We inspect power lines and pipelines for utilities, and our own workshop builds and repairs the aircraft.
Our crews need an electric unmanned helicopter with a camera turret, for sites reached by van.

1. Volume: 24 a year, in small batches.
2. 25 kg class: at most 25 kg at take-off, everything aboard.
3. Payload: up to 7 kg under the fuselage, on our brackets (four M4 screws, 32 mm fore and aft by 80 mm across).
4. Drive: 5 kW at 44.4 V. Use the flight packs that we own and charge: 22.2 V, 8 Ah, 140 x 58 x 72 mm, 1.03 kg.
5. Flight time: at least 20 minutes with the full payload, with a fifth of the charge left.
6. Size: rotor circle no wider than 2.5 m. Stowed, it fits a van bay of 2,200 x 900 x 900 mm.
7. Camera: day and thermal pictures, all round without an end stop, from 20 degrees above the horizon to straight down. At least 200 mm of air under the turret on the ground.
8. Rough ground: one side may touch first; allow twice the take-off weight on that side. With the tail 12 degrees low, no spinning part may meet the ground.
9. If the motor or its supply fails in flight, the pilot must still have lift and heading control for a landing.
10. One person changes all flight packs on site within ten minutes, with one hand tool, and with the drive made dead by hand first.
11. Weather: dry, 0 to 40 °C, dusty tracks.
12. Cost: parts for one aircraft, without packs and cameras, at most EUR 12,000. Tooling at most EUR 3,000 in all.

The designer's answer:

**What the flight asks of the drive**

1. **Rotor of 2.22 m at 1,450 rpm.** With 7 kg of payload I reckon on 22.4 kg. Ideal hover power is 220 N^1.5 / √(2 × 1.225 × 3.87 m²) = 1.06 kW. At 60 % rotor and 80 % drive efficiency the packs give 2.21 kW. A 1.8 m rotor would need 23 % more and miss the 20 minutes. Two bought 1,000 mm blades give 2.22 m, inside the 2.5 m limit.

2. **Six packs, in three series pairs.** They hold 6 × 22.2 V × 8 Ah = 1,066 Wh; four fifths of that lasts 23 minutes. Four packs, though 2 kg lighter, last 18.

3. **Load cases.** Hover at 25 kg takes about 14 N m at the mast. I size for 32 N m in climbs and gusts. The tail must then push 32 / 1.31 m = 24 N, which takes about 0.6 N m; its drive is sized for 1 N m. The payload hangs with 70 N.

**Turning 5 kW into slow torque**

4. **A geared motor, not direct drive.** The 0.62 kg outrunner gives 113 A × 0.028 = 3.2 N m. At the same torque per kilogram, a direct-drive motor for 32 N m would weigh about 6 kg. One 11:98 mesh does the job.

5. **Acetal gear on a steel pinion, dry.** Oil would hold dust. Rotor and tail together load the mesh with 32 + 1 × 104/24 = 36 N m, or 494 N on the teeth. At module 1.5 and 29 mm width the root sees 28 MPa, where acetal bears some 32 for long. What it bears hot, in air of 40 °C, has to be worked out. Module 1 with the same teeth would see 64. The teeth are thinned by 0.23 mm in all, because acetal grows when warm.

6. **A sprag clutch inside the gear's hub.** The rotor overruns a stopped motor. The clutch is rated at 48 N m against 36.

**Keeping the heading when the motor is dead**

7. **The tail rotor is geared to the mast.** An electric tail motor is simpler, but it fails with the supply, and every 0.1 kg at the tail needs about 0.4 kg in the nose. Mitre gears and a 10 mm torque tube in the boom turn as long as the rotor does. A separate 7.4 V battery feeds autopilot and servos.

8. **Two bearings along the torque tube.** It runs at 6,280 rpm. One bearing leaves 561 mm spans, critical at about 5,100 rpm; two leave 374 mm, critical at about 11,400. The mitre gears are case-hardened steel in greased nylon housings.

**A head that lets the blades fold**

9. **Two-blade teetering head.** Each blade pulls with 0.4 kg × 0.61 m × (152 rad/s)² = 5.6 kN. A needle thrust bearing and an M6 screw at the spindle's end take it, at 5,600 / 20.1 = 279 MPa; the class 12.9 screw yields at 1,080. Its fatigue and the bearing's life aren't worked out yet. More blades would each need another grip, its bearings and a link. These two swing aft on their bolts, which leaves 1,950 mm from nose to tail rotor.

10. **Three servos on the swashplate.** Each pushes 2.25 N m / 19 mm = 118 N, 355 N together. Blade pitch is estimated to need 5 N m a blade, or 303 N at both links; still to be tested. For long the servos hold only a third of their peak, 118 N together: if the steady part is more, they must be stronger.

**Frame, balance and ground**

11. **Aluminium 7075, not carbon.** Carbon would save about 2 kg by estimate, but its tubes and plates cost several times as much. The take-off limit allows the metal, and the cost aim decides. Two 1.5 mm side frames stand 60 mm apart, with milled bearing plates between them. The middle bearing takes the lift.

12. **Four packs on open shelves, two in the nose.** Most of the shelf packs' mass lies behind the mast, so the nose pair balances the tail.

13. **Skids on clamped tubes.** If a skid lands on one end, one leg takes all of its 490 N. At the front the skid reaches 137 mm past its foot, which makes it 490 N × 449 / 312 = 705 N. The cross tube, 25 mm with a 1.5 mm wall, bends with 705 N × 324 mm = 228 N m: 372 MPa, about three quarters of yield. A 0.7 mm wall would see 723, and yields at 503. The legs, with a 1 mm wall, bend with 705 N × 182 mm: 295 MPa, where 0.5 mm would see 555. A fin reaches 33 mm below the tail rotor's circle and touches first.

14. **Turret.** Direct-drive motors of 0.3 N m (pan) and 0.1 N m (tilt) only accelerate it, since two weights balance the ball. A slip ring removes the pan's end stop. Six silicone buffers carry the turret. In case they tear, a slack aramid cord of 1.5 mm ties its top plate, which doesn't turn, to the damper plate. It lets the turret sink 5 mm before it holds, and is knotted before the yoke goes on. Its holes are chamfered, so that their rims don't cut it, and a dab of silicone on the damper plate keeps it in place.

**Torque at each axis**

| Axis | Needs | Has |
|---|---|---|
| Main rotor with tail | 36 N m in bursts, about 15 in hover | 27 continuous, 38 peak |
| Tail rotor | 0.6 N m | drive sized for 1 |
| Tail pitch | to be tested | servo 1 N m, 125 N on its rod |
| Pan, tilt | acceleration only | 0.3 and 0.1 N m |

**Making 24 a year with few tools**

- Side frames, belly plate, fin and leg plates: routed 7075 sheet. Trays, shelves and tail plates: phenolic laminate.
- Bearing plates, grips, hub and clamps: milled or turned 7075. Bearing seats that share a plate are bored in one set-up.
- Boom, legs, skids and cross tubes: drawn 7075 tube, sawn.
- Mast, spindle, pinion and clutch hub: steel, ground where bearings or sprags run.
- Gear guards, gear housings, saddles and turret shells: sintered PA12, which needs no tool.
- Canopy: two ABS halves formed over plugs, bonded.
- Bought: motor, controller, servos, blades, bearings, clutch, mitre gears, ball links, gimbal motors, cameras, autopilot and radios.

**Cables**

- The three motor leads run short and straight from the controller, which sits just ahead of the motor.
- Each pack pair has a 60 A fuse; 36 N m draws about 153 A, or 51 A a pair.
- The tail servo's and aerial's leads lie along the boom under ties. Two clips keep the signal leads off the main gear.

**Assembly**

1. Stack mast, gears and countershaft on the lower plate; add the middle block, motor on its mount, mitre housing, counter block and top block.
2. Screw on the side frames with servos and gear guards.
3. Fit swashplate and follower, then the head, built aside.
4. Build the tail on the boom, slide it in and screw it through the front clamp, which sets the mitre mesh.
5. Add landing gear, trays, electronics, turret, packs, canopy and blades.

For service, the 149 mm main gear slides out through a 156 mm window in a side frame, once that side's packs, shelf and gear guard are off and the mast is drawn up.

**Check against the brief**

1. Volume: not shown. The canopy's plugs are the only forming tools, but the workshop hours for 24 aircraft must be added up.
2. 25 kg: met. The mass budget is 13.2 kg. The aluminium brings the estimate to 15.4 kg, to be weighed; with 7 kg that is 22.4.
3. Payload: met for hole pattern and load: 17.5 N × 26 mm on each of the belly plate's four arms is some 20 MPa, of 503. With the turret fitted, a bracket has only the 40 mm above the damper plate; whether your payloads fit there is still to be asked.
4. 5 kW at 44.4 V: met by the motor, 113 A × 44.4 V = 5.0 kW. Your packs must give 38 A for that and 51 A in bursts; we need their rating from you. 36 N m is a burst above the continuous rating and only 2 N m under the peak, so it must be measured.
5. 20 minutes: to be tested; 23 by calculation.
6. Size: met for the rotor, 2.22 m. Stowed about 1,950 x 745 x 770 mm, inside the bay, but only with the folded blades held level by a foam cradle, which straps to the boom and goes with each aircraft; it isn't drawn yet.
7. Camera: met for range and ground clearance. Pan is endless, tilt +20 to −90 degrees, 238 mm clear at the worst tilt. The landing gear, the tail and the radio's hanging aerial cross the picture as it pans, so the view all round stays open: you have yet to say whether turning the aircraft will do.
8. Rough ground: missed until the clamps are worked out for 705 N on one leg. The tubes hold that by calculation, but the nearer frame clamp then takes 705 N × 380 / 52 = 5.2 kN on two M3 screws: 512 MPa in shear, where class 8.8 breaks at about 480. The slit clamps at both ends of the legs, with their plates and bolts, need the same care. After that the whole gear needs a drop test. Tail-low: met, the fin touches at about 16 degrees with the rotor some 45 mm clear. The fin is estimated to yield at 65 N from the side.
9. Motor failure: drive and controls keep working; the landing is to be flown.
10. Pack change: to be timed. The canopy comes off with two screws for the nose pair; their 2 mm key is the only tool. The arming plug opens the main switch, but there is no rotor brake, so the crew waits for the rotor to stop.
11. Weather: to be tested; the spur gears run open.
12. Cost: not costed, neither parts nor the canopy's plugs; both must be priced before release. Aluminium for carbon, printed nylon and bought gears and servos serve it.

Other weak spots: the balance point is estimated 10 mm behind the mast, with the shelf packs pushed fully forward; whether the cyclic range covers that is to be calculated. Swashplate and tail pitch have no hard stops, so only the autopilot's settings end their travel. The landing gear's stronger clamps aren't in the model yet.

design.py (build123d, millimetres) builds the pieces and their assembly, and ends with product, the parts list, where each made piece names the folder of its shop programs. Its other words: bodies: what moves as one, the first standing still; joins: how the copies of a body hold; joints: a tree, each at 0 in the pose drawn; stops: copies that meet at the end of a range; loops: pins that close a linkage; couples: gears, screws, belts and cables; cables: drawn only; order: each copy with the way it comes from, and how far; show: about six seconds of the product at work; bends: pressed aside as the other moves; yearly: how many are made in a year; spec: the ratings, loads, sizes and flows of such a product; drives: what moves each axis; tools: tool points with their payload; balances: it walks, flies, swims or balances. Part 1 of 5:

FILE: design.py
"""Electric unmanned helicopter, 25 kg class, with a camera turret. x aft, y to starboard, z up; the mast stands on x = y = 0."""

import math
from bisect import bisect
from contextlib import contextmanager
from functools import cache, partial
from itertools import accumulate

from build123d import *


UP, DOWN, AFT, FORE, RIGHT, LEFT = (0, 0, 1), (0, 0, -1), (1, 0, 0), (-1, 0, 0), (0, 1, 0), (0, -1, 0)
SIDES = (-1, 1)
STANDING = (Align.CENTER, Align.CENTER, Align.MIN)
PITCH = {2: 0.4, 2.5: 0.45, 3: 0.5, 4: 0.7, 5: 0.8, 6: 1}  # ISO metric coarse
CLEAR = {2.5: 2.7, 3: 3.2, 4: 4.2, 5: 5.1, 6: 6.1}  # close clearance holes
LEAD_IN = 0.3
INSERT_D, INSERT_L = 4, 5  # heat-set insert M3


# ---------------------------------------------------------------- features
def sin(degrees):
    return math.sin(math.radians(degrees))


def cos(degrees):
    return math.cos(math.radians(degrees))


def polar(r, angle):
    return r * cos(angle), r * sin(angle)


def circle_of(d, count, start=0):
    return [polar(d / 2, start + 360 * k / count) for k in range(count)]


def on(at, z=UP, x=None):
    """A place with its z axis, and its x axis where that matters."""
    return Plane(origin=at, x_dir=x, z_dir=z).location


def outline(corners, mode=Mode.ADD):
    """A polygon in the open sketch; a third number rounds that corner."""
    points, ends = [Vector(c[0], c[1]) for c in corners], []
    for k, (corner, p) in enumerate(zip(corners, points)):
        a, b = (points[k - 1] - p).normalized(), (points[(k + 1) % len(points)] - p).normalized()
        if len(corner) > 2 and corner[2]:
            half = math.acos(a.dot(b)) / 2
            reach = corner[2] / math.tan(half)
            ends.append((p + a * reach, p + (a + b).normalized() * corner[2] * (1 / math.sin(half) - 1), p + b * reach))
        else:
            ends.append((p,))
    edges = []
    for here, following in zip(ends, ends[1:] + ends[:1]):
        if len(here) > 1:
            edges.append(Edge.make_three_point_arc(*here))
        if (following[0] - here[-1]).length > 1e-6:
            edges.append(Edge.make_line(here[-1], following[0]))
    face = Face(Wire(edges))
    add(face if face.normal_at().Z > 0 else -face, mode=mode)


def pad(x0, y0, x1, y1, r=0, mode=Mode.ADD):
    outline([(x0, y0, r), (x1, y0, r), (x1, y1, r), (x0, y1, r)], mode)


def discs(centres, d, mode=Mode.ADD):
    with Locations(*centres):
        Circle(d / 2, mode=mode)


def link(a, da, b, db, mode=Mode.ADD):
    """Two discs and the web between their tangents."""
    along = Vector(*b) - Vector(*a)
    way, open_by = math.degrees(math.atan2(along.Y, along.X)), math.degrees(math.acos((da - db) / 2 / along.length))
    rim = lambda centre, d, angle: Vector(*centre) + Vector(*polar(d / 2, way + angle))
    face = Face(Wire([Edge.make_three_point_arc(rim(a, da, open_by), rim(a, da, 180), rim(a, da, -open_by)),
                      Edge.make_line(rim(a, da, -open_by), rim(b, db, -open_by)),
                      Edge.make_three_point_arc(rim(b, db, -open_by), rim(b, db, 0), rim(b, db, open_by)),
                      Edge.make_line(rim(b, db, open_by), rim(a, da, open_by))]))
    add(face, mode=mode)


def round_inside(sketch, r):
    """Gives a sketch's sharp inside corners the radius that a cutter leaves."""
    face, hollow = sketch.sketch_local.faces()[0], []
    for v in face.vertices():
        inside = sum(face.is_inside(Vector(v) + Vector(*polar(0.05, 10 * k + 3))) for k in range(36))
        if inside > 19:
            hollow.append(v)
    if hollow:
        fillet(hollow, r)


def rod(at, way, d, length, mode=Mode.ADD):
    with Locations(on(at, way)):
        Cylinder(d / 2, length, align=STANDING, mode=mode)


def hole(at, way, d, depth):
    rod(at, way, d, depth, Mode.SUBTRACT)


def block(x0, y0, z0, x1, y1, z1, mode=Mode.ADD):
    with Locations(((x0 + x1) / 2, (y0 + y1) / 2, (z0 + z1) / 2)):
        Box(abs(x1 - x0), abs(y1 - y0), abs(z1 - z0), mode=mode)


def spun(profile, place=Location(), mode=Mode.ADD):
    """Revolves a closed profile of (diameter, z) about the z axis of place."""
    face = Face(Wire.make_polygon([(d / 2, 0, z) for d, z in profile]))
    add(place * Solid.revolve(face, 360, Axis.Z), mode=mode)


def tapped(at, way, m, depth):
    """A blind thread at its major diameter, with the tap drill's run-out and point below it."""
    core = m - PITCH[m]
    end = depth + 3 * PITCH[m]
    spun([(0, 0), (m, 0), (m, depth), (core, depth), (core, end), (0, end + 0.3 * core)], on(at, way), Mode.SUBTRACT)


def countersunk(at, way, depth):
    """For ISO 10642 M3."""
    spun([(0, 0), (6.8, 0), (CLEAR[3], 1.8), (CLEAR[3], depth), (0, depth)], on(at, way), Mode.SUBTRACT)


def seat(at, way, d, depth):
    """A bore with a lead-in."""
    spun([(0, 0), (d + 2 * LEAD_IN, 0), (d, LEAD_IN), (d, depth), (0, depth)], on(at, way), Mode.SUBTRACT)


def tooth_spaces(teeth, shift, phase, backlash):
    """What the hob takes from a wheel of module 1, 20 degrees; a tooth stands at phase."""
    pitch, base = teeth / 2, teeth / 2 * cos(20)
    root, tip = pitch + shift - 1.25, pitch + shift + 1.1
    involute = lambda r: math.degrees(math.tan(a := math.acos(min(base / r, 1))) - a)
    half = lambda r: math.degrees((math.pi / 2 + 2 * shift * math.tan(math.radians(20)) - backlash) / teeth) + involute(pitch) - involute(r)
    low, spaces = max(root, base), []
    for k in range(teeth):
        middle = phase + 360 * (k + 0.5) / teeth
        flank = lambda r, s: Vector(*polar(r, middle + s * (180 / teeth - half(r))))
        radii = [low + (tip - low) * f for f in (0, 0.15, 0.4, 0.7, 1)]
        edges = [Edge.make_spline([flank(r, s) for r in radii]) for s in SIDES]
        edges += [Edge.make_line(flank(root, s), flank(low, s)) for s in SIDES if low > root]
        edges += [Edge.make_line(flank(root, -1), flank(root, 1)), Edge.make_three_point_arc(flank(tip, -1), flank(tip, 0), flank(tip, 1))]
        spaces.append(Face(Wire(edges)))
    return spaces


def cut_teeth(teeth, shift, z0, z1, backlash, module=1):
    spaces = [space.scale(module, about=(0, 0, 0)) for space in tooth_spaces(teeth, shift, 0, backlash / module)]
    add([Solid.extrude(Pos(0, 0, z0) * space, (0, 0, z1 - z0)) for space in spaces], mode=Mode.SUBTRACT)


# ---------------------------------------------------------------- main sizes
ROTOR_D, TAIL_ROTOR_D = 2220, 360
HEAD_Z, ROTOR_AZIMUTH = 744, -32
BOOM_Z, BOOM_D, BOOM_WALL, BOOM_FROM, BOOM_TO = 545, 45, 0.5, 130, 1260  # the wall and the front end
TAIL_X, TAIL_Y, TAIL_AZIMUTH, TAIL_PITCH = 1310, -80, 24, 5
FRAME_Y, FRAME_T, SHEET, THICK_SHEET = 30, 1.5, 2, 3  # half the gap between the side frames, their gauge, and the two gauges of the other plates
ROUTER_R = 2  # in the inside corners of routed plates
EDGE_BREAK = 0.3  # on both faces of the side frames, round the outline and the windows, for hands and leads


# ---------------------------------------------------------------- standard parts
CAP_HEAD = {2.5: (4.5, 2.5, 2), 3: (5.5, 3, 2.5), 4: (7, 4, 3), 6: (10, 6, 5)}  # ISO 4762: head, height, key
BUTTON_HEAD = {3: (5.7, 1.65, 2), 4: (7.6, 2.2, 2.5)}  # ISO 7380
LOCK_NUT = {3: (5.5, 2.4, 4), 4: (7, 3.2, 5), 6: (10, 5.2, 7)}  # ISO 10511: across flats, hexagon, height
BEARINGS = {"6902": (15, 28, 7), "6802": (15, 24, 5), "6804": (20, 32, 7), "6800": (10, 19, 5), "688": (8, 16, 5), "686": (6, 13, 5), "626": (6, 19, 6),
            "6807": (35, 47, 7), "MR105": (5, 10, 4), "F686": (6, 13, 5)}
WASHER = {3: (3.2, 7, 0.5), 4: (4.3, 9, 0.8)}  # ISO 7089
SEAT_FIT, BOND_GAP = 0.02, 0.03  # a housing's bore is this much under a bearing that is pressed (N7), or over one that is bonded
SEATS = {kind: d - SEAT_FIT for kind, (bore, d, width) in BEARINGS.items()}
BONDED = {kind: d + BOND_GAP for kind, (bore, d, width) in BEARINGS.items()}  # in plastics, thin rings and turned seats, and for miniature bearings, whose play a press fit would close
# Drawn cup needle bearing HK1010
NEEDLE_BEARING_BORE = 10  # shaft diameter, inside the needles
NEEDLE_BEARING_OD = 14  # outside diameter, once pressed in
NEEDLE_BEARING_L = 10  # width
NEEDLE_BEARING_NEEDLE = 1.5  # needle diameter
NEEDLE_BEARING_N = 18  # needles
NEEDLE_BEARING_WALL = 0.5  # cup wall
THRUST = {"AXK0821": (8, 21, 7.5), "AX513": (5, 13, 4.3)}  # needle thrust bearings with their washers


def socket(key, top, depth):
    with BuildSketch(Plane.XY.offset(top), mode=Mode.PRIVATE) as hexagon:
        RegularPolygon(key / 2, 6, major_radius=False)
    extrude(hexagon.sketch, amount=-depth, mode=Mode.SUBTRACT)


def make_screw(standard, m, length):
    tip = [(0, -length), (m * 0.76, -length), (m, m * 0.12 - length)]
    with BuildPart() as screw:
        if standard == "ISO4762":
            d, k, key = CAP_HEAD[m]
            spun([*tip, (m, 0), (d, 0), (d, k * 0.9), (d * 0.91, k), (0, k)])
            socket(key, k, k * 0.55)
        elif standard == "ISO7380":
            d, k, key = BUTTON_HEAD[m]
            spun([*tip, (m, 0), (d, 0), (d, k * 0.15), (d * 0.86, k * 0.55), (d * 0.52, k), (0, k)])
            socket(key, k, k * 0.6)
        elif standard == "ISO10642":
            spun([*tip, (m, -0.62 * m), (2.24 * m, 0), (0, 0)])
            socket(2, 0, 1.3)
        elif standard == "ISO4026":
            spun([*tip, (m, 0), (0, 0)])
            socket(m / 2, 0, 1.2)
        else:
            spun([*tip, (m, 0), (0, 0)])
    return screw.part


def make_nut(m):
    flats, hexagon, height = LOCK_NUT[m]
    with BuildPart() as nut:
        with BuildSketch():
            RegularPolygon(flats / 2, 6, major_radius=False)
        extrude(amount=hexagon)
        spun([(0, hexagon), (flats * 0.94, hexagon), (flats * 0.8, height), (0, height)])
        hole((0, 0, 0), UP, m, height)
    return nut.part


def make_ring(bore, d, length):
    """Shims, washers, spacers, inserts, pins and tubes, standing on z = 0."""
    with BuildPart() as ring:
        rod((0, 0, 0), UP, d, length)
        if bore:
            hole((0, 0, 0), UP, bore, length)
    return ring.part


def make_o_ring(bore, cord):
    with BuildPart() as ring:
        Torus((bore + cord) / 2, cord / 2)
    return ring.part


def make_turned(profile):
    with BuildPart() as piece:
        spun(profile)
    return piece.part


def make_insert():
    with BuildPart() as insert:
        spun([(3, 0), (INSERT_D, 0), (INSERT_D, -INSERT_L), (3, -INSERT_L)])
    return insert.part


def make_bearing_ring(kind, outer):
    """The balls are drawn as a ridge of the inner ring that runs in the outer ring's groove."""
    bore, d, width = BEARINGS[kind]
    split, play = bore + 0.32 * (d - bore), 0.08 * outer
    race = [(split + play, 0), (split + play, width * 0.3), (split + play + min(0.15 * (d - bore), 1.2), width / 2), (split + play, width * 0.7), (split + play, width)]
    with BuildPart() as ring:
        if outer:
            spun([*race, (d, width), *([(d, 1), (d + 2, 1), (d + 2, 0)] if kind[0] == "F" else [(d, 0)])])
        else:
            spun([*race, (bore, width), (bore, 0)])
    return ring.part


def make_needle_bearing_cup():
    with BuildPart() as cup:
        Cylinder(NEEDLE_BEARING_OD / 2, NEEDLE_BEARING_L)
        fillet(cup.edges().filter_by(GeomType.CIRCLE), 0.8 * NEEDLE_BEARING_WALL)  # drawn and rolled over
        Cylinder(NEEDLE_BEARING_OD / 2 - NEEDLE_BEARING_WALL, NEEDLE_BEARING_L - 2 * NEEDLE_BEARING_WALL, mode=Mode.SUBTRACT)
        Cylinder(NEEDLE_BEARING_BORE / 2 + 0.2 * NEEDLE_BEARING_NEEDLE, NEEDLE_BEARING_L, mode=Mode.SUBTRACT)  # the lips keep the cage in
    return Pos(0, 0, NEEDLE_BEARING_L / 2) * cup.part


def make_needle_bearing_needles():
    middle, room = (NEEDLE_BEARING_BORE + NEEDLE_BEARING_NEEDLE) / 2, NEEDLE_BEARING_L - 2 * NEEDLE_BEARING_WALL
    with BuildPart() as needles:
        Cylinder(middle + 0.25 * NEEDLE_BEARING_NEEDLE, room - 0.2)  # the cage
        Cylinder(middle - 0.2 * NEEDLE_BEARING_NEEDLE, room, mode=Mode.SUBTRACT)
        with PolarLocations(middle, NEEDLE_BEARING_N):
            Cylinder(NEEDLE_BEARING_NEEDLE / 2 - 0.01, room - 0.4 * NEEDLE_BEARING_NEEDLE - 0.6)
    return Pos(0, 0, NEEDLE_BEARING_L / 2) * needles.part


def make_thrust_washer(kind, on_shaft):
    """The housing washer stands on z = 0 and has the larger bore; the shaft washer is drawn with the cage."""
    bore, d, height = THRUST[kind]
    with BuildPart() as washer:
        if on_shaft:
            spun([(bore, height), (d - 0.4, height), (d - 0.4, height * 0.3), (bore, height * 0.3)])
        else:
            spun([(bore + 0.3, 0), (d, 0), (d, height * 0.3), (bore + 0.3, height * 0.3)])
    return washer.part


# Ball link: a hollow steel ball on a stand-off collar, in a nylon eye with a tapped shank
BALL_D, BALL_FLAT, BALL_STAND, EYE_D, EYE_W, SHANK_D, SHANK_L, SHANK_THREAD = 7, 2.75, 5, 10, 2.4, 5, 15, 9
BALL_M, BALL_SCREW = 2.5, 12


def make_link_ball():
    with BuildPart() as ball:
        Sphere(BALL_D / 2)
        block(-4, -4, -BALL_FLAT, 4, 4, BALL_FLAT, Mode.INTERSECT)
        rod((0, 0, -BALL_STAND), UP, 4.2, BALL_STAND)
        hole((0, 0, -BALL_STAND), UP, BALL_M + 0.1, 10)
    return ball.part


def make_link_eye():
    with BuildPart() as eye:
        Cylinder(EYE_D / 2, EYE_W)
        spun([(0, 4), (EYE_W - 0.2, 4), (SHANK_D, 7), (SHANK_D, SHANK_L), (3, SHANK_L), (3, SHANK_L - SHANK_THREAD), (0, SHANK_L - SHANK_THREAD)], on((0, 0, 0), AFT))
        Sphere(BALL_D / 2 + 0.03, mode=Mode.SUBTRACT)
    return eye.part


# Standard servo: the ears' underside on z = 0, the output on the z axis, the case's long end at -x
SERVO_L, SERVO_W, SERVO_AXIS, SERVO_EARS, EAR_T, SERVO_UP, SERVO_DOWN = 40.4, 20, 10.1, 54.5, 2.5, 10, 26.7
SERVO_MID = SERVO_AXIS - SERVO_L / 2
SERVO_HOLES = [(SERVO_MID + a * 49.5 / 2, b * 5) for a in SIDES for b in SIDES]
HORN_TOP, HORN_T, HORN_REACH, HORN_SHORT, SPLINE_D = 17, 3, 19, 8, 5.9


def make_servo_case():
    with BuildPart() as case:
        with BuildSketch(Plane.XY.offset(-SERVO_DOWN)):
            pad(SERVO_AXIS - SERVO_L, -SERVO_W / 2, SERVO_AXIS, SERVO_W / 2, 2.2)
        extrude(amount=SERVO_DOWN + SERVO_UP)
        with BuildSketch():
            pad(SERVO_MID - SERVO_EARS / 2 - 0.5, -9, SERVO_MID + SERVO_EARS / 2 + 0.5, 9, 1.5)
            discs(SERVO_HOLES, CLEAR[3], Mode.SUBTRACT)
        extrude(amount=EAR_T)
        rod((0, 0, SERVO_UP), UP, 13, 1.6)
        hole((0, 0, 2), UP, SPLINE_D + 0.06, 12)
    return case.part


def make_servo_output():
    """The splined shaft with its aluminium horn, which points to +x."""
    with BuildPart() as output:
        rod((0, 0, 2), UP, SPLINE_D, HORN_TOP - 2)
        rod((0, 0, 12), UP, 10, HORN_TOP - 12)
        rod((0, 0, HORN_TOP), UP, 5.5, 1.2)
        with BuildSketch(Plane.XY.offset(HORN_TOP - HORN_T)):
            link((0, 0), 9.6, (HORN_REACH, 0), 6)
            discs([(HORN_SHORT, 0), (HORN_REACH, 0)], BALL_M, Mode.SUBTRACT)
        extrude(amount=HORN_T)
    return output.part


def servo_window(x, y, way):
    """The cut-out and ear holes for a servo whose output lies at x, y and whose short end points along way."""
    middle = x + way * SERVO_MID
    pad(middle - SERVO_L / 2 - 0.25, y - SERVO_W / 2 - 0.25, middle + SERVO_L / 2 + 0.25, y + SERVO_W / 2 + 0.25, ROUTER_R, Mode.SUBTRACT)
    discs([(x + way * a, y + b) for a, b in SERVO_HOLES], CLEAR[3], Mode.SUBTRACT)


def make_case(length, width, height, r):
    """The outside of a bought box that stands on z = 0."""
    with BuildPart() as case:
        Box(length, width, height, align=STANDING)
        fillet(case.edges().filter_by(Axis.Z), r)
        chamfer(case.edges().group_by(Axis.Z)[-1], min(r / 3, 1.5))
    return case.part


STRAP_W, STRAP_T, STRAP_TAB = 18, 1.2, 45


def make_strap(*corners):
    """A closed hook-and-loop strap round something that stands on y = 0; corners: the right half of its inside, from below. Its width lies along z, and its free end laps down its right side."""
    side, shoulder = corners[1][0] + STRAP_T, corners[1][1] - corners[1][2]
    with BuildPart() as strap:
        with BuildSketch(Plane.XY.offset(-STRAP_W / 2)) as band:
            outline([*corners, *((-x, y, r) for x, y, r in corners[::-1])])
            inside = band.sketch_local.faces()[0]
            offset(amount=STRAP_T)
            add(inside, mode=Mode.SUBTRACT)
        extrude(amount=STRAP_W)
        with BuildSketch(Plane.YZ.offset(side)):
            outline([(shoulder, -STRAP_W / 2), (shoulder, STRAP_W / 2), (shoulder - STRAP_TAB, STRAP_W / 2, 7), (shoulder - STRAP_TAB, -STRAP_W / 2, 7)])
        extrude(amount=STRAP_T)
    return strap.part


# ---------------------------------------------------------------- main drive
# The spur gears run open and dry, as in other helicopters of this kind: each mesh has one acetal wheel.
# Root stress in the acetal: main gear 25 MPa at 32 N m and 13 in a hover; tail gear 17 MPa at the tail's 1 N m, and a third of that in a hover.
# The tail gear is a branch off the mast: its mesh passes the tail's 69 N only, and none of the main rotor's torque.
# The mitre gears are case-hardened steel and run in grease, shut in: at 1 N m, 130 MPa at the root and 700 on the flank, and a pair loses 6 W (2 W in a hover).
BACKLASH, ACETAL_BACKLASH = 0.08, 0.15  # off each wheel's teeth; acetal grows when it is warm
PINION_TEETH, MAIN_TEETH, MAIN_MODULE, SHIFT, TAIL_TEETH, COUNTER_TEETH, TAIL_MODULE = 11, 98, 1.5, 0.35, 104, 24, 1.25
MOTOR_X, COUNTER_X = -MAIN_MODULE * (PINION_TEETH + MAIN_TEETH) / 2, TAIL_MODULE * (TAIL_TEETH + COUNTER_TEETH) / 2
BLOCK_T, LOWER_Z, MIDDLE_Z, TOP_Z = 9, 479, 528, 615  # the three bearing plates: thickness and undersides
BAR_W, BAR_X, MIDDLE_BAR_X, TOP_SCREW_X, BELLY_SCREW_Y, SIDE_THREAD = 8, 35, -20, 10, 14, 7.5
LOWER_BARS = (-70, -BAR_X, BAR_X, 72)
LEDGE_FROM, LEDGE_TO, LEDGE_Y, LEDGE_T = -34, MIDDLE_BAR_X - BAR_W / 2, 21, 5  # the motor mount laps the middle block, so that the mesh holds under load
LEDGE_SCREWS = [((LEDGE_FROM + LEDGE_TO) / 2, s * 15) for s in SIDES]
MAST_D, MAST_BORE, MAST_SLIDE_D, MAST_FROM, MAST_STEP, MAST_TO = 15, 8, 14.96, 480, 636, 734  # above the collar the mast is ground under size, for the swashplate to slide on
MAST_BOLT_D, GEAR_BOLT_Z, HUB_BOLT_ZS = 4, 542, (711, 720)  # fitted bolts, in reamed holes
SHAFT_D, FLAT = 6, 0.5  # motor shaft, countershaft and tail shaft; the depth of a set screw's flat
MOTOR_D, MOTOR_L, MOTOR_PCD, MOTOR_SHAFT = 57, 60, 30, 55  # the outrunner passes between the side frames; its face: four M4 on a 30 mm circle
CLUTCH_Z, CLUTCH_L, CLUTCH_D, CLUTCH_FLANGE, CLUTCH_PCD, FLANGE_FROM, FLANGE_TO, SPRAG_D = 492.5, 22, 29, 54, 46, 4, 8, 23
MAIN_GEAR_Z, MAIN_GEAR_T, GEAR_WEB, GEAR_RECESS = 489, 29, 6, 134
WEB_FROM, FLANGE_ROOT = CLUTCH_Z + FLANGE_TO - MAIN_GEAR_Z, 0.6  # the flange's roots are eased for the quench
TAIL_GEAR_Z, TAIL_GEAR_T, TAIL_GEAR_WEB, TAIL_GEAR_RECESS, TAIL_GEAR_PILOT, TAIL_GEAR_PCD = 520, 7, 3, 119, 26, 34
MAST_SPACER_L, RING_FACE_D = CLUTCH_Z - LOWER_Z - BLOCK_T, 18  # a spacer bears on each 6802's inner ring; with the mast drawn up, they and the main gear slide out through a side frame
GEAR_HUB_Z, GEAR_HUB_TO, GEAR_HUB_FLANGE, GEAR_HUB_FLAT = CLUTCH_Z + CLUTCH_L + MAST_SPACER_L, 547.5, 42, 9.5
PINION_Z, PINION_L, PINION_SCREW = 488.5, 38.5, 34.5
MITRE_TEETH, MITRE_MODULE, MITRE_FACE, MITRE_FRONT, MITRE_SCREW, MITRE_BACK = 20, 1.25, 6, 10.7, 17.5, 21.5  # the last three from the cone's apex
MITRE_HUB, MITRE_RECESS = 14, 12
GEARBOX_R, GEARBOX_WALL, GEARBOX_GAP = 14.2, 1, 0.3  # the casings that keep the mitre gears' grease: their inside, their wall, and their gap to hub and boom cap
GEARBOX_LID, GEARBOX_EARS, GEARBOX_EAR_T = 32, [(0, s * 21) for s in SIDES], 2.5
GREASE_D, GREASE_ANGLE, GREASE_BOSS = 5, 145, 17.5  # a plugged hole for the grease gun, and for the set screw's key
GEAR_SPACER_L = MITRE_FRONT + MITRE_BACK
COUNTER_Z, COUNTER_T, COUNTER_L, COUNTER_SCREW, COUNTER_HUB = LOWER_Z + BLOCK_T + GEAR_SPACER_L, 7, 15, 11, 14
COUNTERSHAFT_Z, COUNTER_BLOCK_Z, COUNTER_SCREW_X = 483, BOOM_Z + MITRE_BACK, 6
COUNTERSHAFT_L = COUNTER_BLOCK_Z + BEARINGS["686"][2] - COUNTERSHAFT_Z
COLLAR_D, COLLAR_L = 24, 9


def side_threads(xs, z):
    for x in xs:
        for s in SIDES:
            tapped((x, s * FRAME_Y, z), (0, -s, 0), 3, SIDE_THREAD)


def bearing_seat(x, kind, face, way, fits=SEATS):
    bore, d, width = BEARINGS[kind]
    seat((x, 0, face), way, fits[kind], width)
    hole((x, 0, 0), UP, d - 3, BLOCK_T)


def bearing_plate_sketch(bosses, bars, ledge=False):
    stations = [*bosses, *bars]
    with BuildSketch(mode=Mode.PRIVATE) as plan:
        pad(min(stations), -5, max(stations), 5)
        for x, d in bosses.items():
            discs([(x, 0)], d)
        for x in bars:
            pad(x - BAR_W / 2, -FRAME_Y, x + BAR_W / 2, FRAME_Y)
        if ledge:
            pad(LEDGE_FROM, -LEDGE_Y, MIDDLE_BAR_X, LEDGE_Y, 2)
        round_inside(plan, 3.5)
    return plan.sketch


def make_lower_plate():
    with BuildPart() as plate:
        extrude(bearing_plate_sketch({MOTOR_X: 26, 0: 36, COUNTER_X: 20}, LOWER_BARS), amount=BLOCK_T)
        bearing_seat(0, "6902", BLOCK_T, DOWN)
        for x, kind in ((MOTOR_X, "626"), (COUNTER_X, "686")):
            bearing_seat(x, kind, BLOCK_T, DOWN, BONDED)
        for a in SIDES:
            for b in SIDES:
                hole((a * BAR_X, b * BELLY_SCREW_Y, 0), UP, 3, BLOCK_T)
        side_threads(LOWER_BARS, BLOCK_T / 2)
    return plate.part


def make_middle_block():
    bars = (MIDDLE_BAR_X, BAR_X)
    with BuildPart() as middle:
        extrude(bearing_plate_sketch({0: 40}, bars, ledge=True), amount=BLOCK_T)
        block(LEDGE_FROM, -FRAME_Y, LEDGE_T, LEDGE_TO, FRAME_Y, BLOCK_T, Mode.SUBTRACT)
        bearing_seat(0, "6804", 0, UP)
        for x, y in LEDGE_SCREWS:
            hole((x, y, 0), UP, 3, LEDGE_T)
        side_threads(bars, BLOCK_T / 2)
    return middle.part


def make_motor_mount():
    """It lifts out with motor and pinion, once the front servo is off."""
    front, rear = MOTOR_X - LEDGE_Y, LEDGE_TO - 0.2
    with BuildPart() as mount:
        with BuildSketch() as plan:
            outline([(front, -LEDGE_Y, 12), (rear, -LEDGE_Y, 2), (rear, LEDGE_Y, 2), (front, LEDGE_Y, 12)])
            pad(MOTOR_X - BAR_W / 2, -FRAME_Y, MOTOR_X + BAR_W / 2, FRAME_Y)
            round_inside(plan, 3.5)
        extrude(amount=BLOCK_T)
        block(LEDGE_FROM - 0.2, -FRAME_Y, 0, LEDGE_TO, FRAME_Y, LEDGE_T, Mode.SUBTRACT)
        hole((MOTOR_X, 0, 0), UP, 16, BLOCK_T)
        for x, y in circle_of(MOTOR_PCD, 4, 45):
            hole((MOTOR_X + x, y, 0), UP, CLEAR[4], BLOCK_T)
            hole((MOTOR_X + x, y, 0), UP, 8, BLOCK_T / 2)
        for x, y in LEDGE_SCREWS:
            hole((x, y, 0), UP, CLEAR[3], BLOCK_T)
        side_threads([MOTOR_X], BLOCK_T / 2)
    return mount.part


def make_top_block():
    with BuildPart() as top:
        with BuildSketch() as plan:
            pad(-TOP_SCREW_X - 4, -FRAME_Y, TOP_SCREW_X + 4, FRAME_Y)
            discs([(0, 0)], 36)
            round_inside(plan, 3.5)
        extrude(amount=BLOCK_T)
        bearing_seat(0, "6902", BLOCK_T, DOWN)
        side_threads((-TOP_SCREW_X, TOP_SCREW_X), BLOCK_T / 2)
    return top.part


def make_counter_block():
    """Its boss is the lid of the mitre housing."""
    with BuildPart() as bridge:
        with BuildSketch() as plan:
            pad(-COUNTER_SCREW_X - 4, -FRAME_Y, COUNTER_SCREW_X + 4, FRAME_Y)
            discs([(0, 0)], GEARBOX_LID)
            round_inside(plan, 5.5)
        extrude(amount=BLOCK_T)
        bearing_seat(0, "686", 0, UP, BONDED)
        for x, y in GEARBOX_EARS:
            hole((x, y, 0), UP, 3, BLOCK_T)
        side_threads((-COUNTER_SCREW_X, COUNTER_SCREW_X), BLOCK_T / 2)
    return bridge.part


def shaft_profile(d, length, bore=0):
    return [(bore, 0), (d - 2 * LEAD_IN, 0), (d, LEAD_IN), (d, length - LEAD_IN), (d - 2 * LEAD_IN, length), (bore, length)]


MAST_L, MAST_SEATS_L, MAST_RUN_OUT = MAST_TO - MAST_FROM, MAST_STEP - MAST_FROM, 2
MAST_PROFILE = [(MAST_BORE, 0), (MAST_D - 1, 0), (MAST_D, 0.5), (MAST_D, MAST_SEATS_L), (MAST_SLIDE_D, MAST_SEATS_L + MAST_RUN_OUT), (MAST_SLIDE_D, MAST_L - 0.5), (MAST_D - 1, MAST_L), (MAST_BORE, MAST_L)]


def make_mast():
    with BuildPart() as mast:
        spun(MAST_PROFILE)
        for z in (GEAR_BOLT_Z, *HUB_BOLT_ZS):
            hole((0, -MAST_D, z - MAST_FROM), RIGHT, MAST_BOLT_D, 2 * MAST_D)
    return mast.part


MAST_SPACER_PROFILE = shaft_profile(RING_FACE_D, MAST_SPACER_L, MAST_D + 0.1)


def make_mast_spacer():
    return make_turned(MAST_SPACER_PROFILE)


COLLAR_PROFILE = [(MAST_D + 0.05, 0), (19, 0), (19, 1), (COLLAR_D, 1), (COLLAR_D, COLLAR_L - 0.5), (COLLAR_D - 1, COLLAR_L), (MAST_D + 0.05, COLLAR_L)]


def make_collar():
    with BuildPart() as collar:
        spun(COLLAR_PROFILE)
        for way in (AFT, RIGHT):
            hole((0, 0, 5), way, 4, COLLAR_D)
    return collar.part


def tip_diameter(teeth, shift=0, module=1):
    return round(module * (teeth + 2 + 2 * shift), 3)


TAIL_GEAR_D, HUB_SLEEVE_D = tip_diameter(TAIL_TEETH, 0, TAIL_MODULE), BEARINGS["6804"][0] - 0.02
TAIL_WEB_FROM, TAIL_GEAR_TOP = TAIL_GEAR_T - TAIL_GEAR_WEB, TAIL_GEAR_Z + TAIL_GEAR_T
TAIL_GEAR_PROFILE = [(TAIL_GEAR_RECESS, 0), (TAIL_GEAR_D, 0), (TAIL_GEAR_D, TAIL_GEAR_T), (TAIL_GEAR_PILOT + 0.1, TAIL_GEAR_T), (TAIL_GEAR_PILOT + 0.1, TAIL_WEB_FROM), (TAIL_GEAR_RECESS, TAIL_WEB_FROM)]


def make_tail_gear():
    with BuildPart() as gear:
        spun(TAIL_GEAR_PROFILE)
        for x, y in circle_of(TAIL_GEAR_PCD, 6):
            countersunk((x, y, TAIL_GEAR_T), DOWN, TAIL_GEAR_WEB)
        for x, y in circle_of(80, 6, 30):
            hole((x, y, 0), UP, 33, TAIL_GEAR_T)
        cut_teeth(TAIL_TEETH, 0, 0, TAIL_GEAR_T, ACETAL_BACKLASH, TAIL_MODULE)
    return gear.part


GEAR_HUB_PROFILE = [(d, z - GEAR_HUB_Z) for d, z in (
    (MAST_D + 0.02, GEAR_HUB_Z), (GEAR_HUB_FLANGE, GEAR_HUB_Z), (GEAR_HUB_FLANGE, TAIL_GEAR_Z + TAIL_WEB_FROM), (TAIL_GEAR_PILOT, TAIL_GEAR_Z + TAIL_WEB_FROM),
    (TAIL_GEAR_PILOT, TAIL_GEAR_TOP), (23, TAIL_GEAR_TOP), (23, MIDDLE_Z), (HUB_SLEEVE_D, MIDDLE_Z), (HUB_SLEEVE_D, GEAR_HUB_TO - LEAD_IN),
    (HUB_SLEEVE_D - 2 * LEAD_IN, GEAR_HUB_TO), (MAST_D + 0.02, GEAR_HUB_TO))]
GEAR_HUB_FLAT_L = 11


def make_gear_hub():
    """Bolted to the mast, it carries the tail gear, and its shoulder hands the rotor's lift to the middle bearing."""
    top = GEAR_HUB_TO - GEAR_HUB_Z
    with BuildPart() as hub:
        spun(GEAR_HUB_PROFILE)
        for s in SIDES:
            block(-MAST_D, s * GEAR_HUB_FLAT, top - GEAR_HUB_FLAT_L, MAST_D, s * MAST_D, top, Mode.SUBTRACT)
        for x, y in circle_of(TAIL_GEAR_PCD, 6):
            hole((x, y, 0), UP, 3, top)
        hole((0, -MAST_D, GEAR_BOLT_Z - GEAR_HUB_Z), RIGHT, MAST_BOLT_D, 2 * MAST_D)
    return hub.part


MAIN_GEAR_D, PINION_D = tip_diameter(MAIN_TEETH, -SHIFT, MAIN_MODULE), tip_diameter(PINION_TEETH, SHIFT, MAIN_MODULE)
MAIN_GEAR_PROFILE = [(GEAR_RECESS, 0), (MAIN_GEAR_D, 0), (MAIN_GEAR_D, MAIN_GEAR_T), (GEAR_RECESS, MAIN_GEAR_T), (GEAR_RECESS, WEB_FROM + GEAR_WEB),
                     (CLUTCH_D + 0.1, WEB_FROM + GEAR_WEB), (CLUTCH_D + 0.1, WEB_FROM + 0.8), (CLUTCH_D + 1.7, WEB_FROM), (GEAR_RECESS, WEB_FROM)]


def make_main_gear():
    with BuildPart() as gear:
        spun(MAIN_GEAR_PROFILE)
        for d, pcd, start in ((CLEAR[4], CLUTCH_PCD, 0), (34, 94, 30)):
            for x, y in circle_of(pcd, 6, start):
                hole((x, y, 0), UP, d, MAIN_GEAR_T)
        cut_teeth(MAIN_TEETH, -SHIFT, 0, MAIN_GEAR_T, ACETAL_BACKLASH, MAIN_MODULE)
    return gear.part


CLUTCH_FIT = 0.01  # the seats are ground to tolerance M6: steel gives less than the aluminium plates, and a tighter fit would close the bearings' play
CLUTCH_SEAT, CLUTCH_SEAT_L, SPRAG_GRIP = BEARINGS["6802"][1] - CLUTCH_FIT, BEARINGS["6802"][2], 0.04  # the sprags are drawn into both of their races
CLUTCH_PROFILE = [(CLUTCH_SEAT + 2 * LEAD_IN, 0), (CLUTCH_D, 0), (CLUTCH_D, FLANGE_FROM - FLANGE_ROOT), (CLUTCH_D + 2 * FLANGE_ROOT, FLANGE_FROM), (CLUTCH_FLANGE, FLANGE_FROM),
                  (CLUTCH_FLANGE, FLANGE_TO), (CLUTCH_D + 2 * FLANGE_ROOT, FLANGE_TO), (CLUTCH_D, FLANGE_TO + FLANGE_ROOT),
                  (CLUTCH_D, CLUTCH_L - LEAD_IN), (CLUTCH_D - 2 * LEAD_IN, CLUTCH_L), (CLUTCH_SEAT + 2 * LEAD_IN, CLUTCH_L), (CLUTCH_SEAT, CLUTCH_L - LEAD_IN),
                  (CLUTCH_SEAT, CLUTCH_L - CLUTCH_SEAT_L), (SPRAG_D, CLUTCH_L - CLUTCH_SEAT_L), (SPRAG_D, CLUTCH_SEAT_L), (CLUTCH_SEAT, CLUTCH_SEAT_L), (CLUTCH_SEAT, LEAD_IN)]


def make_clutch_hub():
    with BuildPart() as hub:
        spun(CLUTCH_PROFILE)
        for x, y in circle_of(CLUTCH_PCD, 6):
            hole((x, y, 0), UP, 4, CLUTCH_L)
    return hub.part


PINION_PROFILE = [(SHAFT_D + BOND_GAP, 0), (PINION_D, 0), (PINION_D, PINION_L), (SHAFT_D + BOND_GAP, PINION_L)]


def make_pinion():
    with BuildPart() as pinion:
        spun(PINION_PROFILE)
        hole((0, 0, PINION_SCREW), AFT, 3, PINION_D)
        cut_teeth(PINION_TEETH, SHIFT, 0, PINION_L, BACKLASH, MAIN_MODULE)
    return pinion.part


COUNTER_D = tip_diameter(COUNTER_TEETH, 0, TAIL_MODULE)
COUNTER_PROFILE = [(SHAFT_D + 0.02, 0), (COUNTER_D, 0), (COUNTER_D, COUNTER_T), (COUNTER_HUB, COUNTER_T), (COUNTER_HUB, COUNTER_L), (SHAFT_D + 0.02, COUNTER_L)]


def make_counter_gear():
    with BuildPart() as gear:
        spun(COUNTER_PROFILE)
        hole((0, 0, COUNTER_SCREW), AFT, 4, 10)
        cut_teeth(COUNTER_TEETH, 0, 0, COUNTER_T, BACKLASH, TAIL_MODULE)
    return gear.part


FLAT_L = 5
COUNTERSHAFT_FLATS = (COUNTER_Z + COUNTER_SCREW - COUNTERSHAFT_Z, BOOM_Z + MITRE_SCREW - COUNTERSHAFT_Z)


def make_shaft(profile, flats):
    with BuildPart() as shaft:
        spun(profile)
        for z in flats:
            block(SHAFT_D / 2 - FLAT, -SHAFT_D, z - FLAT_L / 2, SHAFT_D, SHAFT_D, z + FLAT_L / 2, Mode.SUBTRACT)
    return shaft.part


COUNTERSHAFT_PROFILE = shaft_profile(SHAFT_D, COUNTERSHAFT_L)


def make_countershaft():
    return make_shaft(COUNTERSHAFT_PROFILE, COUNTERSHAFT_FLATS)


def make_motor_stator():
    """Base, bearing tube and windings; the mounting face lies on z = 0."""
    with BuildPart() as stator:
        spun([(SHAFT_D + 0.06, 0), (MOTOR_D - 7, 0), (MOTOR_D - 7, 3), (MOTOR_D - 2, 5), (MOTOR_D - 2, 10), (MOTOR_D - 13, 10), (MOTOR_D - 13, MOTOR_L - 8), (SHAFT_D + 0.06, MOTOR_L - 8)])
        for x, y in circle_of(MOTOR_PCD, 4, 45):
            hole((x, y, 0), UP, 4, 7)
    return stator.part


def make_motor_bell():
    flat = PINION_Z + PINION_SCREW - MIDDLE_Z - BLOCK_T
    with BuildPart() as bell:
        spun([(0, -MOTOR_SHAFT), (SHAFT_D, -MOTOR_SHAFT), (SHAFT_D, MOTOR_L - 7.9), (12, MOTOR_L - 7.9), (12, MOTOR_L - 5), (MOTOR_D - 11, MOTOR_L - 5), (MOTOR_D - 11, 11),
              (MOTOR_D, 11), (MOTOR_D, MOTOR_L - 4), (MOTOR_D - 8, MOTOR_L), (0, MOTOR_L)])
        for x, y in circle_of(30, 6):
            hole((x, y, MOTOR_L - 6), UP, 11, 6)
        block(SHAFT_D / 2 - FLAT, -SHAFT_D, flat - FLAT_L / 2, SHAFT_D, SHAFT_D, flat + FLAT_L / 2, Mode.SUBTRACT)
    return bell.part


def make_mitre_gear():
    """The cone's apex at the origin, the hub toward +z; a tooth space and the set screw lie toward +x."""
    r, spur = MITRE_MODULE * MITRE_TEETH / 2, round(MITRE_TEETH / cos(45))  # the spur wheel that the back cone unrolls to
    toe = 1 - MITRE_FACE * sin(45) / r
    cone = lambda modules, f=1: (2 * f * (r + modules * MITRE_MODULE * cos(45)), f * (r - modules * MITRE_MODULE * sin(45)))
    space = (Pos(-spur / 2, 0) * tooth_spaces(spur, 0, -180 / spur, BACKLASH)[0].outer_wire()).scale(MITRE_MODULE, about=(0, 0, 0))
    gash = Solid.make_loft([(on((r, 0, r), (1, 0, 1), (1, 0, -1)) * space).scale(f, about=(0, 0, 0)) for f in (0.55, 1.1)], ruled=True)
    with BuildPart() as gear:
        spun([(SHAFT_D + 0.02, MITRE_FRONT), (MITRE_RECESS, MITRE_FRONT), (MITRE_RECESS, cone(-1.5, toe)[1]), cone(-1.5, toe), cone(1, toe), cone(1), cone(-1.5), (MITRE_HUB, cone(-1.5)[1]),
              (MITRE_HUB, MITRE_BACK - 0.4), (8, MITRE_BACK - 0.4), (8, MITRE_BACK), (SHAFT_D + 0.02, MITRE_BACK)])
        add([Rot(0, 0, 360 * k / MITRE_TEETH) * gash for k in range(MITRE_TEETH)], mode=Mode.SUBTRACT)
        hole((0, 0, MITRE_SCREW), AFT, 3, 10)
    return gear.part


# The torque tube runs in the boom: at each end a bonded steel journal in two bearings, and two more bearings in holders between
DRIVE_D, DRIVE_WALL, JOURNAL_STEP, JOURNAL_PLUG = 10, 0.5, 2, 18
BOOM_BORE, END_PLUG, END_COLLAR, END_FLOOR, END_SCREW = BOOM_D - 2 * BOOM_WALL, 12, 2, 1, 5  # cap and case plug into the boom, and two screws through its wall hold each
BOOM_SEAT, END_NOSE = BOOM_BORE + 0.25, BOOM_FROM - COUNTER_X - MITRE_BACK  # the boom's ends are honed
JOURNAL_L = MITRE_BACK - MITRE_FRONT + END_NOSE + END_FLOOR + 1
DRIVE_FROM, DRIVE_TO = (x + s * (MITRE_FRONT + JOURNAL_L + JOURNAL_STEP) for x, s in ((COUNTER_X, 1), (TAIL_X, -1)))
HOLDER_XS, HOLDER_L, HOLDER_GROOVES, O_RING, GROOVE_W = [DRIVE_FROM + k * (DRIVE_TO - DRIVE_FROM) / 3 for k in (1, 2)], 14, (3, 11), (39, 3), 4
HOLDER_SHOULDER, O_RING_STRETCH = 1.5, 0.4
JOURNAL_END, JOURNAL_PLUG_D = JOURNAL_L + JOURNAL_STEP + JOURNAL_PLUG, DRIVE_D - 2 * DRIVE_WALL - 0.1
JOURNAL_PROFILE = [(0, 0), (SHAFT_D - 2 * LEAD_IN, 0), (SHAFT_D, LEAD_IN), (SHAFT_D, JOURNAL_L - 0.5), (SHAFT_D + 1, JOURNAL_L), (DRIVE_D, JOURNAL_L),
                   (DRIVE_D, JOURNAL_L + JOURNAL_STEP), (JOURNAL_PLUG_D, JOURNAL_L + JOURNAL_STEP), (JOURNAL_PLUG_D, JOURNAL_END - 0.5), (JOURNAL_PLUG_D - 1, JOURNAL_END), (0, JOURNAL_END)]
JOURNAL_FLATS, DRIVE_GROUND = (MITRE_SCREW - MITRE_FRONT,), DRIVE_D - 0.05  # the tube is ground, so that its bearings slide on and are bonded


def make_torque_tube():
    return make_ring(DRIVE_D - 2 * DRIVE_WALL, DRIVE_GROUND, DRIVE_TO - DRIVE_FROM)


def make_journal():
    return make_shaft(JOURNAL_PROFILE, JOURNAL_FLATS)


def make_bearing_holder():
    """A spool that two O-rings centre in the boom; its bearing is bonded against a shoulder, which leads when the tube is pushed in."""
    (bore, d, width), rim, floor = BEARINGS["6800"], BOOM_BORE - 0.6, O_RING[0] + O_RING_STRETCH
    grooves = [corner for z in HOLDER_GROOVES for corner in ((rim, z - GROOVE_W / 2), (floor, z - GROOVE_W / 2), (floor, z + GROOVE_W / 2), (rim, z + GROOVE_W / 2))]
    with BuildPart() as holder:
        spun([(d - 2.5, 0), (rim, 0), *grooves, (rim, HOLDER_L), (floor - 2.4, HOLDER_L), (floor - 2.4, HOLDER_SHOULDER), (d + 3.5, HOLDER_SHOULDER),
              (d + 3.5, HOLDER_SHOULDER + width), (d + 0.2, HOLDER_SHOULDER + width), (d + 0.2, HOLDER_SHOULDER), (d - 2.5, HOLDER_SHOULDER)])
    return holder.part


def boom_end_profile(nose_d, collar=END_COLLAR):
    """A cap that plugs into the boom, whose end lies at z = 0; a bearing sits in each of its ends."""
    d, width, way, plug_bore = BONDED["686"], BEARINGS["686"][2], DRIVE_D + 1, BOOM_BORE - 7
    return [(plug_bore, -END_PLUG), (BOOM_SEAT - 1.1, -END_PLUG), (BOOM_SEAT - 0.05, 0.5 - END_PLUG), (BOOM_SEAT - 0.05, 0), (BOOM_D, 0), (BOOM_D, collar), (nose_d, collar), (nose_d, END_NOSE),
            (d + 2 * LEAD_IN, END_NOSE), (d, END_NOSE - LEAD_IN), (d, END_NOSE - width), (way, END_NOSE - width),
            (way, width - END_FLOOR), (d, width - END_FLOOR), (d, LEAD_IN - END_FLOOR), (d + 2 * LEAD_IN, -END_FLOOR), (plug_bore, -END_FLOOR)]


def end_threads():
    for way in (LEFT, RIGHT):
        hole((0, 0, -END_SCREW), way, 3, BOOM_D)


BOOM_CAP_PROFILE = boom_end_profile(18)


def make_boom_cap():
    with BuildPart() as cap:
        spun(BOOM_CAP_PROFILE)
        end_threads()
    return cap.part


def make_mitre_housing():
    """Origin on the front mitre gears' apex: a cup that hangs under the counter block, with a snout that reaches aft to the boom's cap."""
    cup, floor, snout = GEARBOX_LID - 2 * GEARBOX_WALL, -GEARBOX_R - GEARBOX_GAP, BOOM_FROM - END_COLLAR - GEARBOX_GAP - COUNTER_X
    grease = (*polar(1, GREASE_ANGLE), 0)
    with BuildPart() as housing:
        rod((0, 0, floor - GEARBOX_WALL), UP, GEARBOX_LID, MITRE_BACK - floor + GEARBOX_WALL)
        rod((0, 0, 0), AFT, 2 * (GEARBOX_R + GEARBOX_WALL), snout)
        rod((0, 0, MITRE_SCREW), grease, GREASE_D + 2.5, GREASE_BOSS)
        with BuildSketch(Plane.XY.offset(MITRE_BACK)):
            link(GEARBOX_EARS[0], 10, GEARBOX_EARS[1], 10)
            discs(GEARBOX_EARS, 3.4, Mode.SUBTRACT)
        extrude(amount=-GEARBOX_EAR_T)
        hole((0, 0, floor), UP, cup, MITRE_BACK - floor)
        hole((0, 0, 0), AFT, 2 * GEARBOX_R, snout)
        hole((0, 0, floor), DOWN, COUNTER_HUB + 2 * GEARBOX_GAP, GEARBOX_WALL)
        hole((0, 0, MITRE_SCREW), grease, GREASE_D, GREASE_BOSS)
    return housing.part


def make_grease_plug():
    """Its head stands on z = 0."""
    return make_turned([(0, -2.5), (GREASE_D - 0.4, -2.5), (GREASE_D + 0.2, -2), (GREASE_D + 0.2, 0), (GREASE_D + 2.5, 0), (GREASE_D + 2, 1.5), (0, 1.5)])


# ---------------------------------------------------------------- swashplate and follower
SWASH_Z, FRONT_SERVO_Z, SIDE_SERVO_Z = 660, 620, 601
FIXED_R, FIXED_BALL_Z, TURNING_R, FOLLOWER_R, TURNING_BALL_Z = 50, -1, 30, 32, 8.5  # where the balls stand
SWASH_BALLS = (180, 60, -60)
SIDE_SERVO_X, FRONT_SERVO_X = FIXED_R * cos(60) + HORN_REACH, -FIXED_R - HORN_REACH

STAY_R, STAY_X, STAY_Z, STAY_BASE = 38, 54, 638, (62, 67)  # a second scissor link keeps the fixed ring from turning
RACE_D, RACE_W, SPHERE_D, SPHERE_L = 30, 10, 25, 16  # spherical plain bearing GEH15C
RING_SEAT, LUG_W, KEEPER_R = (-5, 2), 9, 26  # the ball bearing between the rings; three screws and washers keep it in the fixed ring
SNAP_GROOVE, SNAP_WIDTH, SNAP_T, SNAP_B, SNAP_LAND = 33.7, 1.6, 1.5, 2.3, 1.6  # and a snap ring SW35 keeps it on the turning ring
# Neither scissor link comes straight. The follower is 52 long and the stay 47: they span 46.2 and 41.1 at full collective with full cyclic, and 50.9 and 45.6 with all servos at their ends.
FOLLOWER_Z, FOLLOWER_PIN, FOLLOWER_ARM, FOLLOWER_T, KNUCKLE_W, PIN_D, PIN_L = 696, 16, 22, 7, 6, 3, 12
KNUCKLES = {"Knuckle": 10, "Follower knuckle": 15}  # from the pin to the eye's shank
SLIT, PIN_HOLE = 2, PIN_D - 0.02  # the pins are pressed into reamed holes


def make_swash_ball():
    with BuildPart() as ball:
        Sphere(SPHERE_D / 2)
        block(-20, -20, -SPHERE_L / 2, 20, 20, SPHERE_L / 2, Mode.INTERSECT)
        hole((0, 0, -SPHERE_L), UP, MAST_D, 2 * SPHERE_L)
    return ball.part


def make_swash_race():
    with BuildPart() as race:
        Cylinder(RACE_D / 2, RACE_W)
        Sphere(SPHERE_D / 2 + 0.03, mode=Mode.SUBTRACT)
    return race.part


def star(d, reach):
    with BuildSketch(mode=Mode.PRIVATE) as plan:
        Circle(d / 2)
        for angle in reach:
            with Locations(Rot(0, 0, angle) * Pos(reach[angle] / 2, 0)):
                Rectangle(reach[angle], LUG_W)
        round_inside(plan, 3.5)
    return plan.sketch


TURNING_LUG, TURNING_D, TURNING_BLANK, RACE_SEAT, RING_JOURNAL = 7, 38, 55, RACE_D + BOND_GAP, BEARINGS["6807"][0] - BOND_GAP  # both bearings are bonded to it
LUG_FROM, LUG_TO = TURNING_BALL_Z - TURNING_LUG / 2, TURNING_BALL_Z + TURNING_LUG / 2
TURNING_FOOT = RING_SEAT[0] - SNAP_WIDTH - SNAP_LAND
TURNING_PROFILE = [(RACE_SEAT + 2 * LEAD_IN, TURNING_FOOT), (RING_JOURNAL - 2 * LEAD_IN, TURNING_FOOT), (RING_JOURNAL, TURNING_FOOT + LEAD_IN), (RING_JOURNAL, RING_SEAT[1]),
                   (TURNING_D, RING_SEAT[1]), (TURNING_D, LUG_FROM), (TURNING_BLANK, LUG_FROM), (TURNING_BLANK, LUG_TO), (RACE_D - 2, LUG_TO), (RACE_D - 2, RACE_W / 2),
                   (RACE_SEAT, RACE_W / 2), (RACE_SEAT, TURNING_FOOT + LEAD_IN)]


def make_turning_ring():
    faces = {0: FOLLOWER_R - BALL_STAND, **dict.fromkeys((90, 270), TURNING_R - BALL_STAND)}
    with BuildPart() as ring:
        spun(TURNING_PROFILE)
        spun([(SNAP_GROOVE, 0), (TURNING_D, 0), (TURNING_D, -SNAP_WIDTH), (SNAP_GROOVE, -SNAP_WIDTH)], Pos(0, 0, RING_SEAT[0]), Mode.SUBTRACT)
        extrude(star(TURNING_D, faces), amount=2 * LUG_TO, both=True, mode=Mode.INTERSECT)
        for angle, face in faces.items():
            tapped((*polar(face, angle), TURNING_BALL_Z), (*polar(-1, angle), 0), BALL_M, 5.5)
    return ring.part


def make_snap_ring():
    with BuildPart() as ring:
        add(make_ring(SNAP_GROOVE, SNAP_GROOVE + 2 * SNAP_B, SNAP_T))
        block(0, -2, 0, SNAP_GROOVE, 2, SNAP_T, Mode.SUBTRACT)
    return ring.part


def make_fixed_ring():
    """Its lip lies over the bearing, which the servos pull down to add pitch."""
    bottom, (bore, d, width) = RING_SEAT[0], BEARINGS["6807"]
    faces = {**dict.fromkeys(SWASH_BALLS, FIXED_R - BALL_STAND), 0: STAY_R - BALL_STAND}
    with BuildPart() as ring:
        extrude(Pos(0, 0, bottom) * star(d + 6, faces), amount=width + 1)
        seat((0, 0, bottom), UP, BONDED["6807"], width)
        hole((0, 0, bottom), UP, d - 3, 10)
        for angle, face in faces.items():
            tapped((*polar(face, angle), FIXED_BALL_Z), (*polar(-1, angle), 0), BALL_M, 5.5)
        for angle in SWASH_BALLS:
            hole((*polar(KEEPER_R, angle), bottom), UP, 3, 10)
    return ring.part


MEMBER, MEMBER_HOLE_Y = 8, 14  # the square cross members between the side frames


def make_stay_lug():
    """Origin on its pin."""
    front, rear = (x - STAY_X for x in STAY_BASE)
    with BuildPart() as lug:
        with BuildSketch(Plane.XY.offset(-FOLLOWER_T / 2)) as plan:
            pad(front, -MEMBER_HOLE_Y - 4, rear, MEMBER_HOLE_Y + 4, 1)
            pad(-3.5, -KNUCKLE_W / 2, rear, KNUCKLE_W / 2)
            round_inside(plan, 1.6)
        extrude(amount=FOLLOWER_T)
        hole((0, -10, 0), RIGHT, PIN_D + 0.05, 20)
        for s in SIDES:
            hole((front, s * MEMBER_HOLE_Y, 0), AFT, CLEAR[3], rear - front)
    return lug.part


def make_follower_clamp():
    with BuildPart() as clamp:
        with BuildSketch(Plane.XY.offset(-FOLLOWER_T / 2)) as plan:
            Circle(10.5)
            pad(0, -KNUCKLE_W / 2, FOLLOWER_PIN + 3.5, KNUCKLE_W / 2)
            pad(-17, -6, 0, 6, 1)
            round_inside(plan, 1.6)
            Circle(MAST_D / 2, mode=Mode.SUBTRACT)
            pad(-20, -SLIT / 2, 0, SLIT / 2, mode=Mode.SUBTRACT)
        extrude(amount=FOLLOWER_T)
        hole((FOLLOWER_PIN, -10, 0), RIGHT, PIN_D + 0.05, 20)
        hole((-13, 0, 0), RIGHT, CLEAR[3], 10)
        hole((-13, 0, 0), LEFT, 3, 10)
    return clamp.part


FORK_GAP, ROOT_FORK, KNUCKLE_FORK = KNUCKLE_W + 0.1, 7, 11.5  # the knuckle folds to 35 degrees from the arm


def make_follower_arm():
    with BuildPart() as arm:
        with BuildSketch(Plane.XY.offset(-FOLLOWER_T / 2)):
            pad(-3.5, -PIN_L / 2, FOLLOWER_ARM + 3.5, PIN_L / 2, 1)
            pad(-10, -FORK_GAP / 2, ROOT_FORK, FORK_GAP / 2, 1.6, Mode.SUBTRACT)
            pad(FOLLOWER_ARM - KNUCKLE_FORK, -FORK_GAP / 2, FOLLOWER_ARM + 10, FORK_GAP / 2, 1.6, Mode.SUBTRACT)
        extrude(amount=FOLLOWER_T)
        for x in (0, FOLLOWER_ARM):
            hole((x, -10, 0), RIGHT, PIN_HOLE, 20)
    return arm.part


def make_knuckle(length=KNUCKLES["Knuckle"]):
    """The hinged end of a ball link: its pin on the z axis, the link along +x."""
    with BuildPart() as knuckle:
        with BuildSketch(Plane.XY.offset(-KNUCKLE_W / 2)):
            Circle(3)
            pad(0, -3, length, 3)
            Circle(PIN_D / 2 + 0.025, mode=Mode.SUBTRACT)
        extrude(amount=KNUCKLE_W)
        tapped((length, 0, 0), FORE, 3, 5)
    return knuckle.part


def make_follower_knuckle():
    return make_knuckle(KNUCKLES["Follower knuckle"])


# ---------------------------------------------------------------- main head: x along the blades, origin on the spindle
HUB_X, HUB_Y, HUB_TOP, HUB_BLOCK, HUB_BOTTOM, HUB_SLIT_TO, TEETER_Z, TEETER = 10, 9.8, 20, -15, -38, -17, 12, 4
DAMPER_D, DAMPER_SEAT, DAMPER_L, SPINDLE_D = 15, 14.7, 6, NEEDLE_BEARING_BORE  # the spindle, its dampers and the bearings in the grips
DAMPER_SUNK, KEEPER_D, KEEPER_FLANGE, KEEPER_FLANGE_T = 1, 11.7, 12.6, 1.5  # each damper lies below the hub's face by the spindle's stroke, and a sleeve keeps it in its seat
YOKE_FROM, YOKE_TO, YOKE_Y, YOKE_Z, HEAD_PLATE_T = 25, 44, 10, 13.5, 2.5
YOKE_SCREWS = [(x, z) for x in (30, 39) for z in (-10, 10)]
HEAD_SPACERS = [(s * 14.5, -9) for s in SIDES]  # they meet the hub's flanks at the ends of the teeter
TEETER_PIN_D, BUSH_D, BUSH_L, BUSH_FLANGE, BUSH_FLANGE_T, BUSH_PRESS = 8, 10, 5.5, 15, 1, 0.02  # the yoke rocks in two PTFE-lined bushes, on a pin pressed through the hub
TEETER_END, TEETER_WASHER, TEETER_THREAD = YOKE_Y + BUSH_L + 0.05, (4, 14, 1.5), 10
GRIP_FROM, GRIP_TO, GRIP_D, GRIP_FLAT, GRIP_SHOULDER, FORK_FROM, BLADE_BOLT, ROOT_T = 45, 120, 26, 12, 27, 80, 108, 14
FORK_D, FORK_FLAT, BLADE_BUSH = 30, 13.5, (6, 11, 14, 1.2)  # a steel bush in each tine carries the bolt up to the blade's root: bolt, outside, flange and its thickness
# Each grip rocks on two greased needle bearings, which run on the hardened spindle: 41 N m of flap and the drive's torque put 2.9 kN on one, of its static rating of 5.3.
NEEDLE_SEAT, NEEDLE_SUNK, GRIP_WASHER = NEEDLE_BEARING_OD - 0.03, 0.2, (SPINDLE_D + 0.1, 18, GRIP_FROM - YOKE_TO)  # the seat is R6, as a drawn cup needs in aluminium
SPINDLE_END, SPINDLE_TIP, SPINDLE_WASHER = GRIP_FROM + GRIP_SHOULDER - 0.5, GRIP_FROM + GRIP_SHOULDER + THRUST["AXK0821"][2], (6, 18, 2.5)
ARM_SCREWS, ARM_BALL, ARM_STEP, ARM_BEAM, ARM_COUNTERBORE, ARM_FLAT_L, FORK_R = (54, 62), (33, -7), 21, 5, 2.5, 23, 4
CHORD, BLADE_RISE = 76, 15  # the chord and the blade's rise to its tip
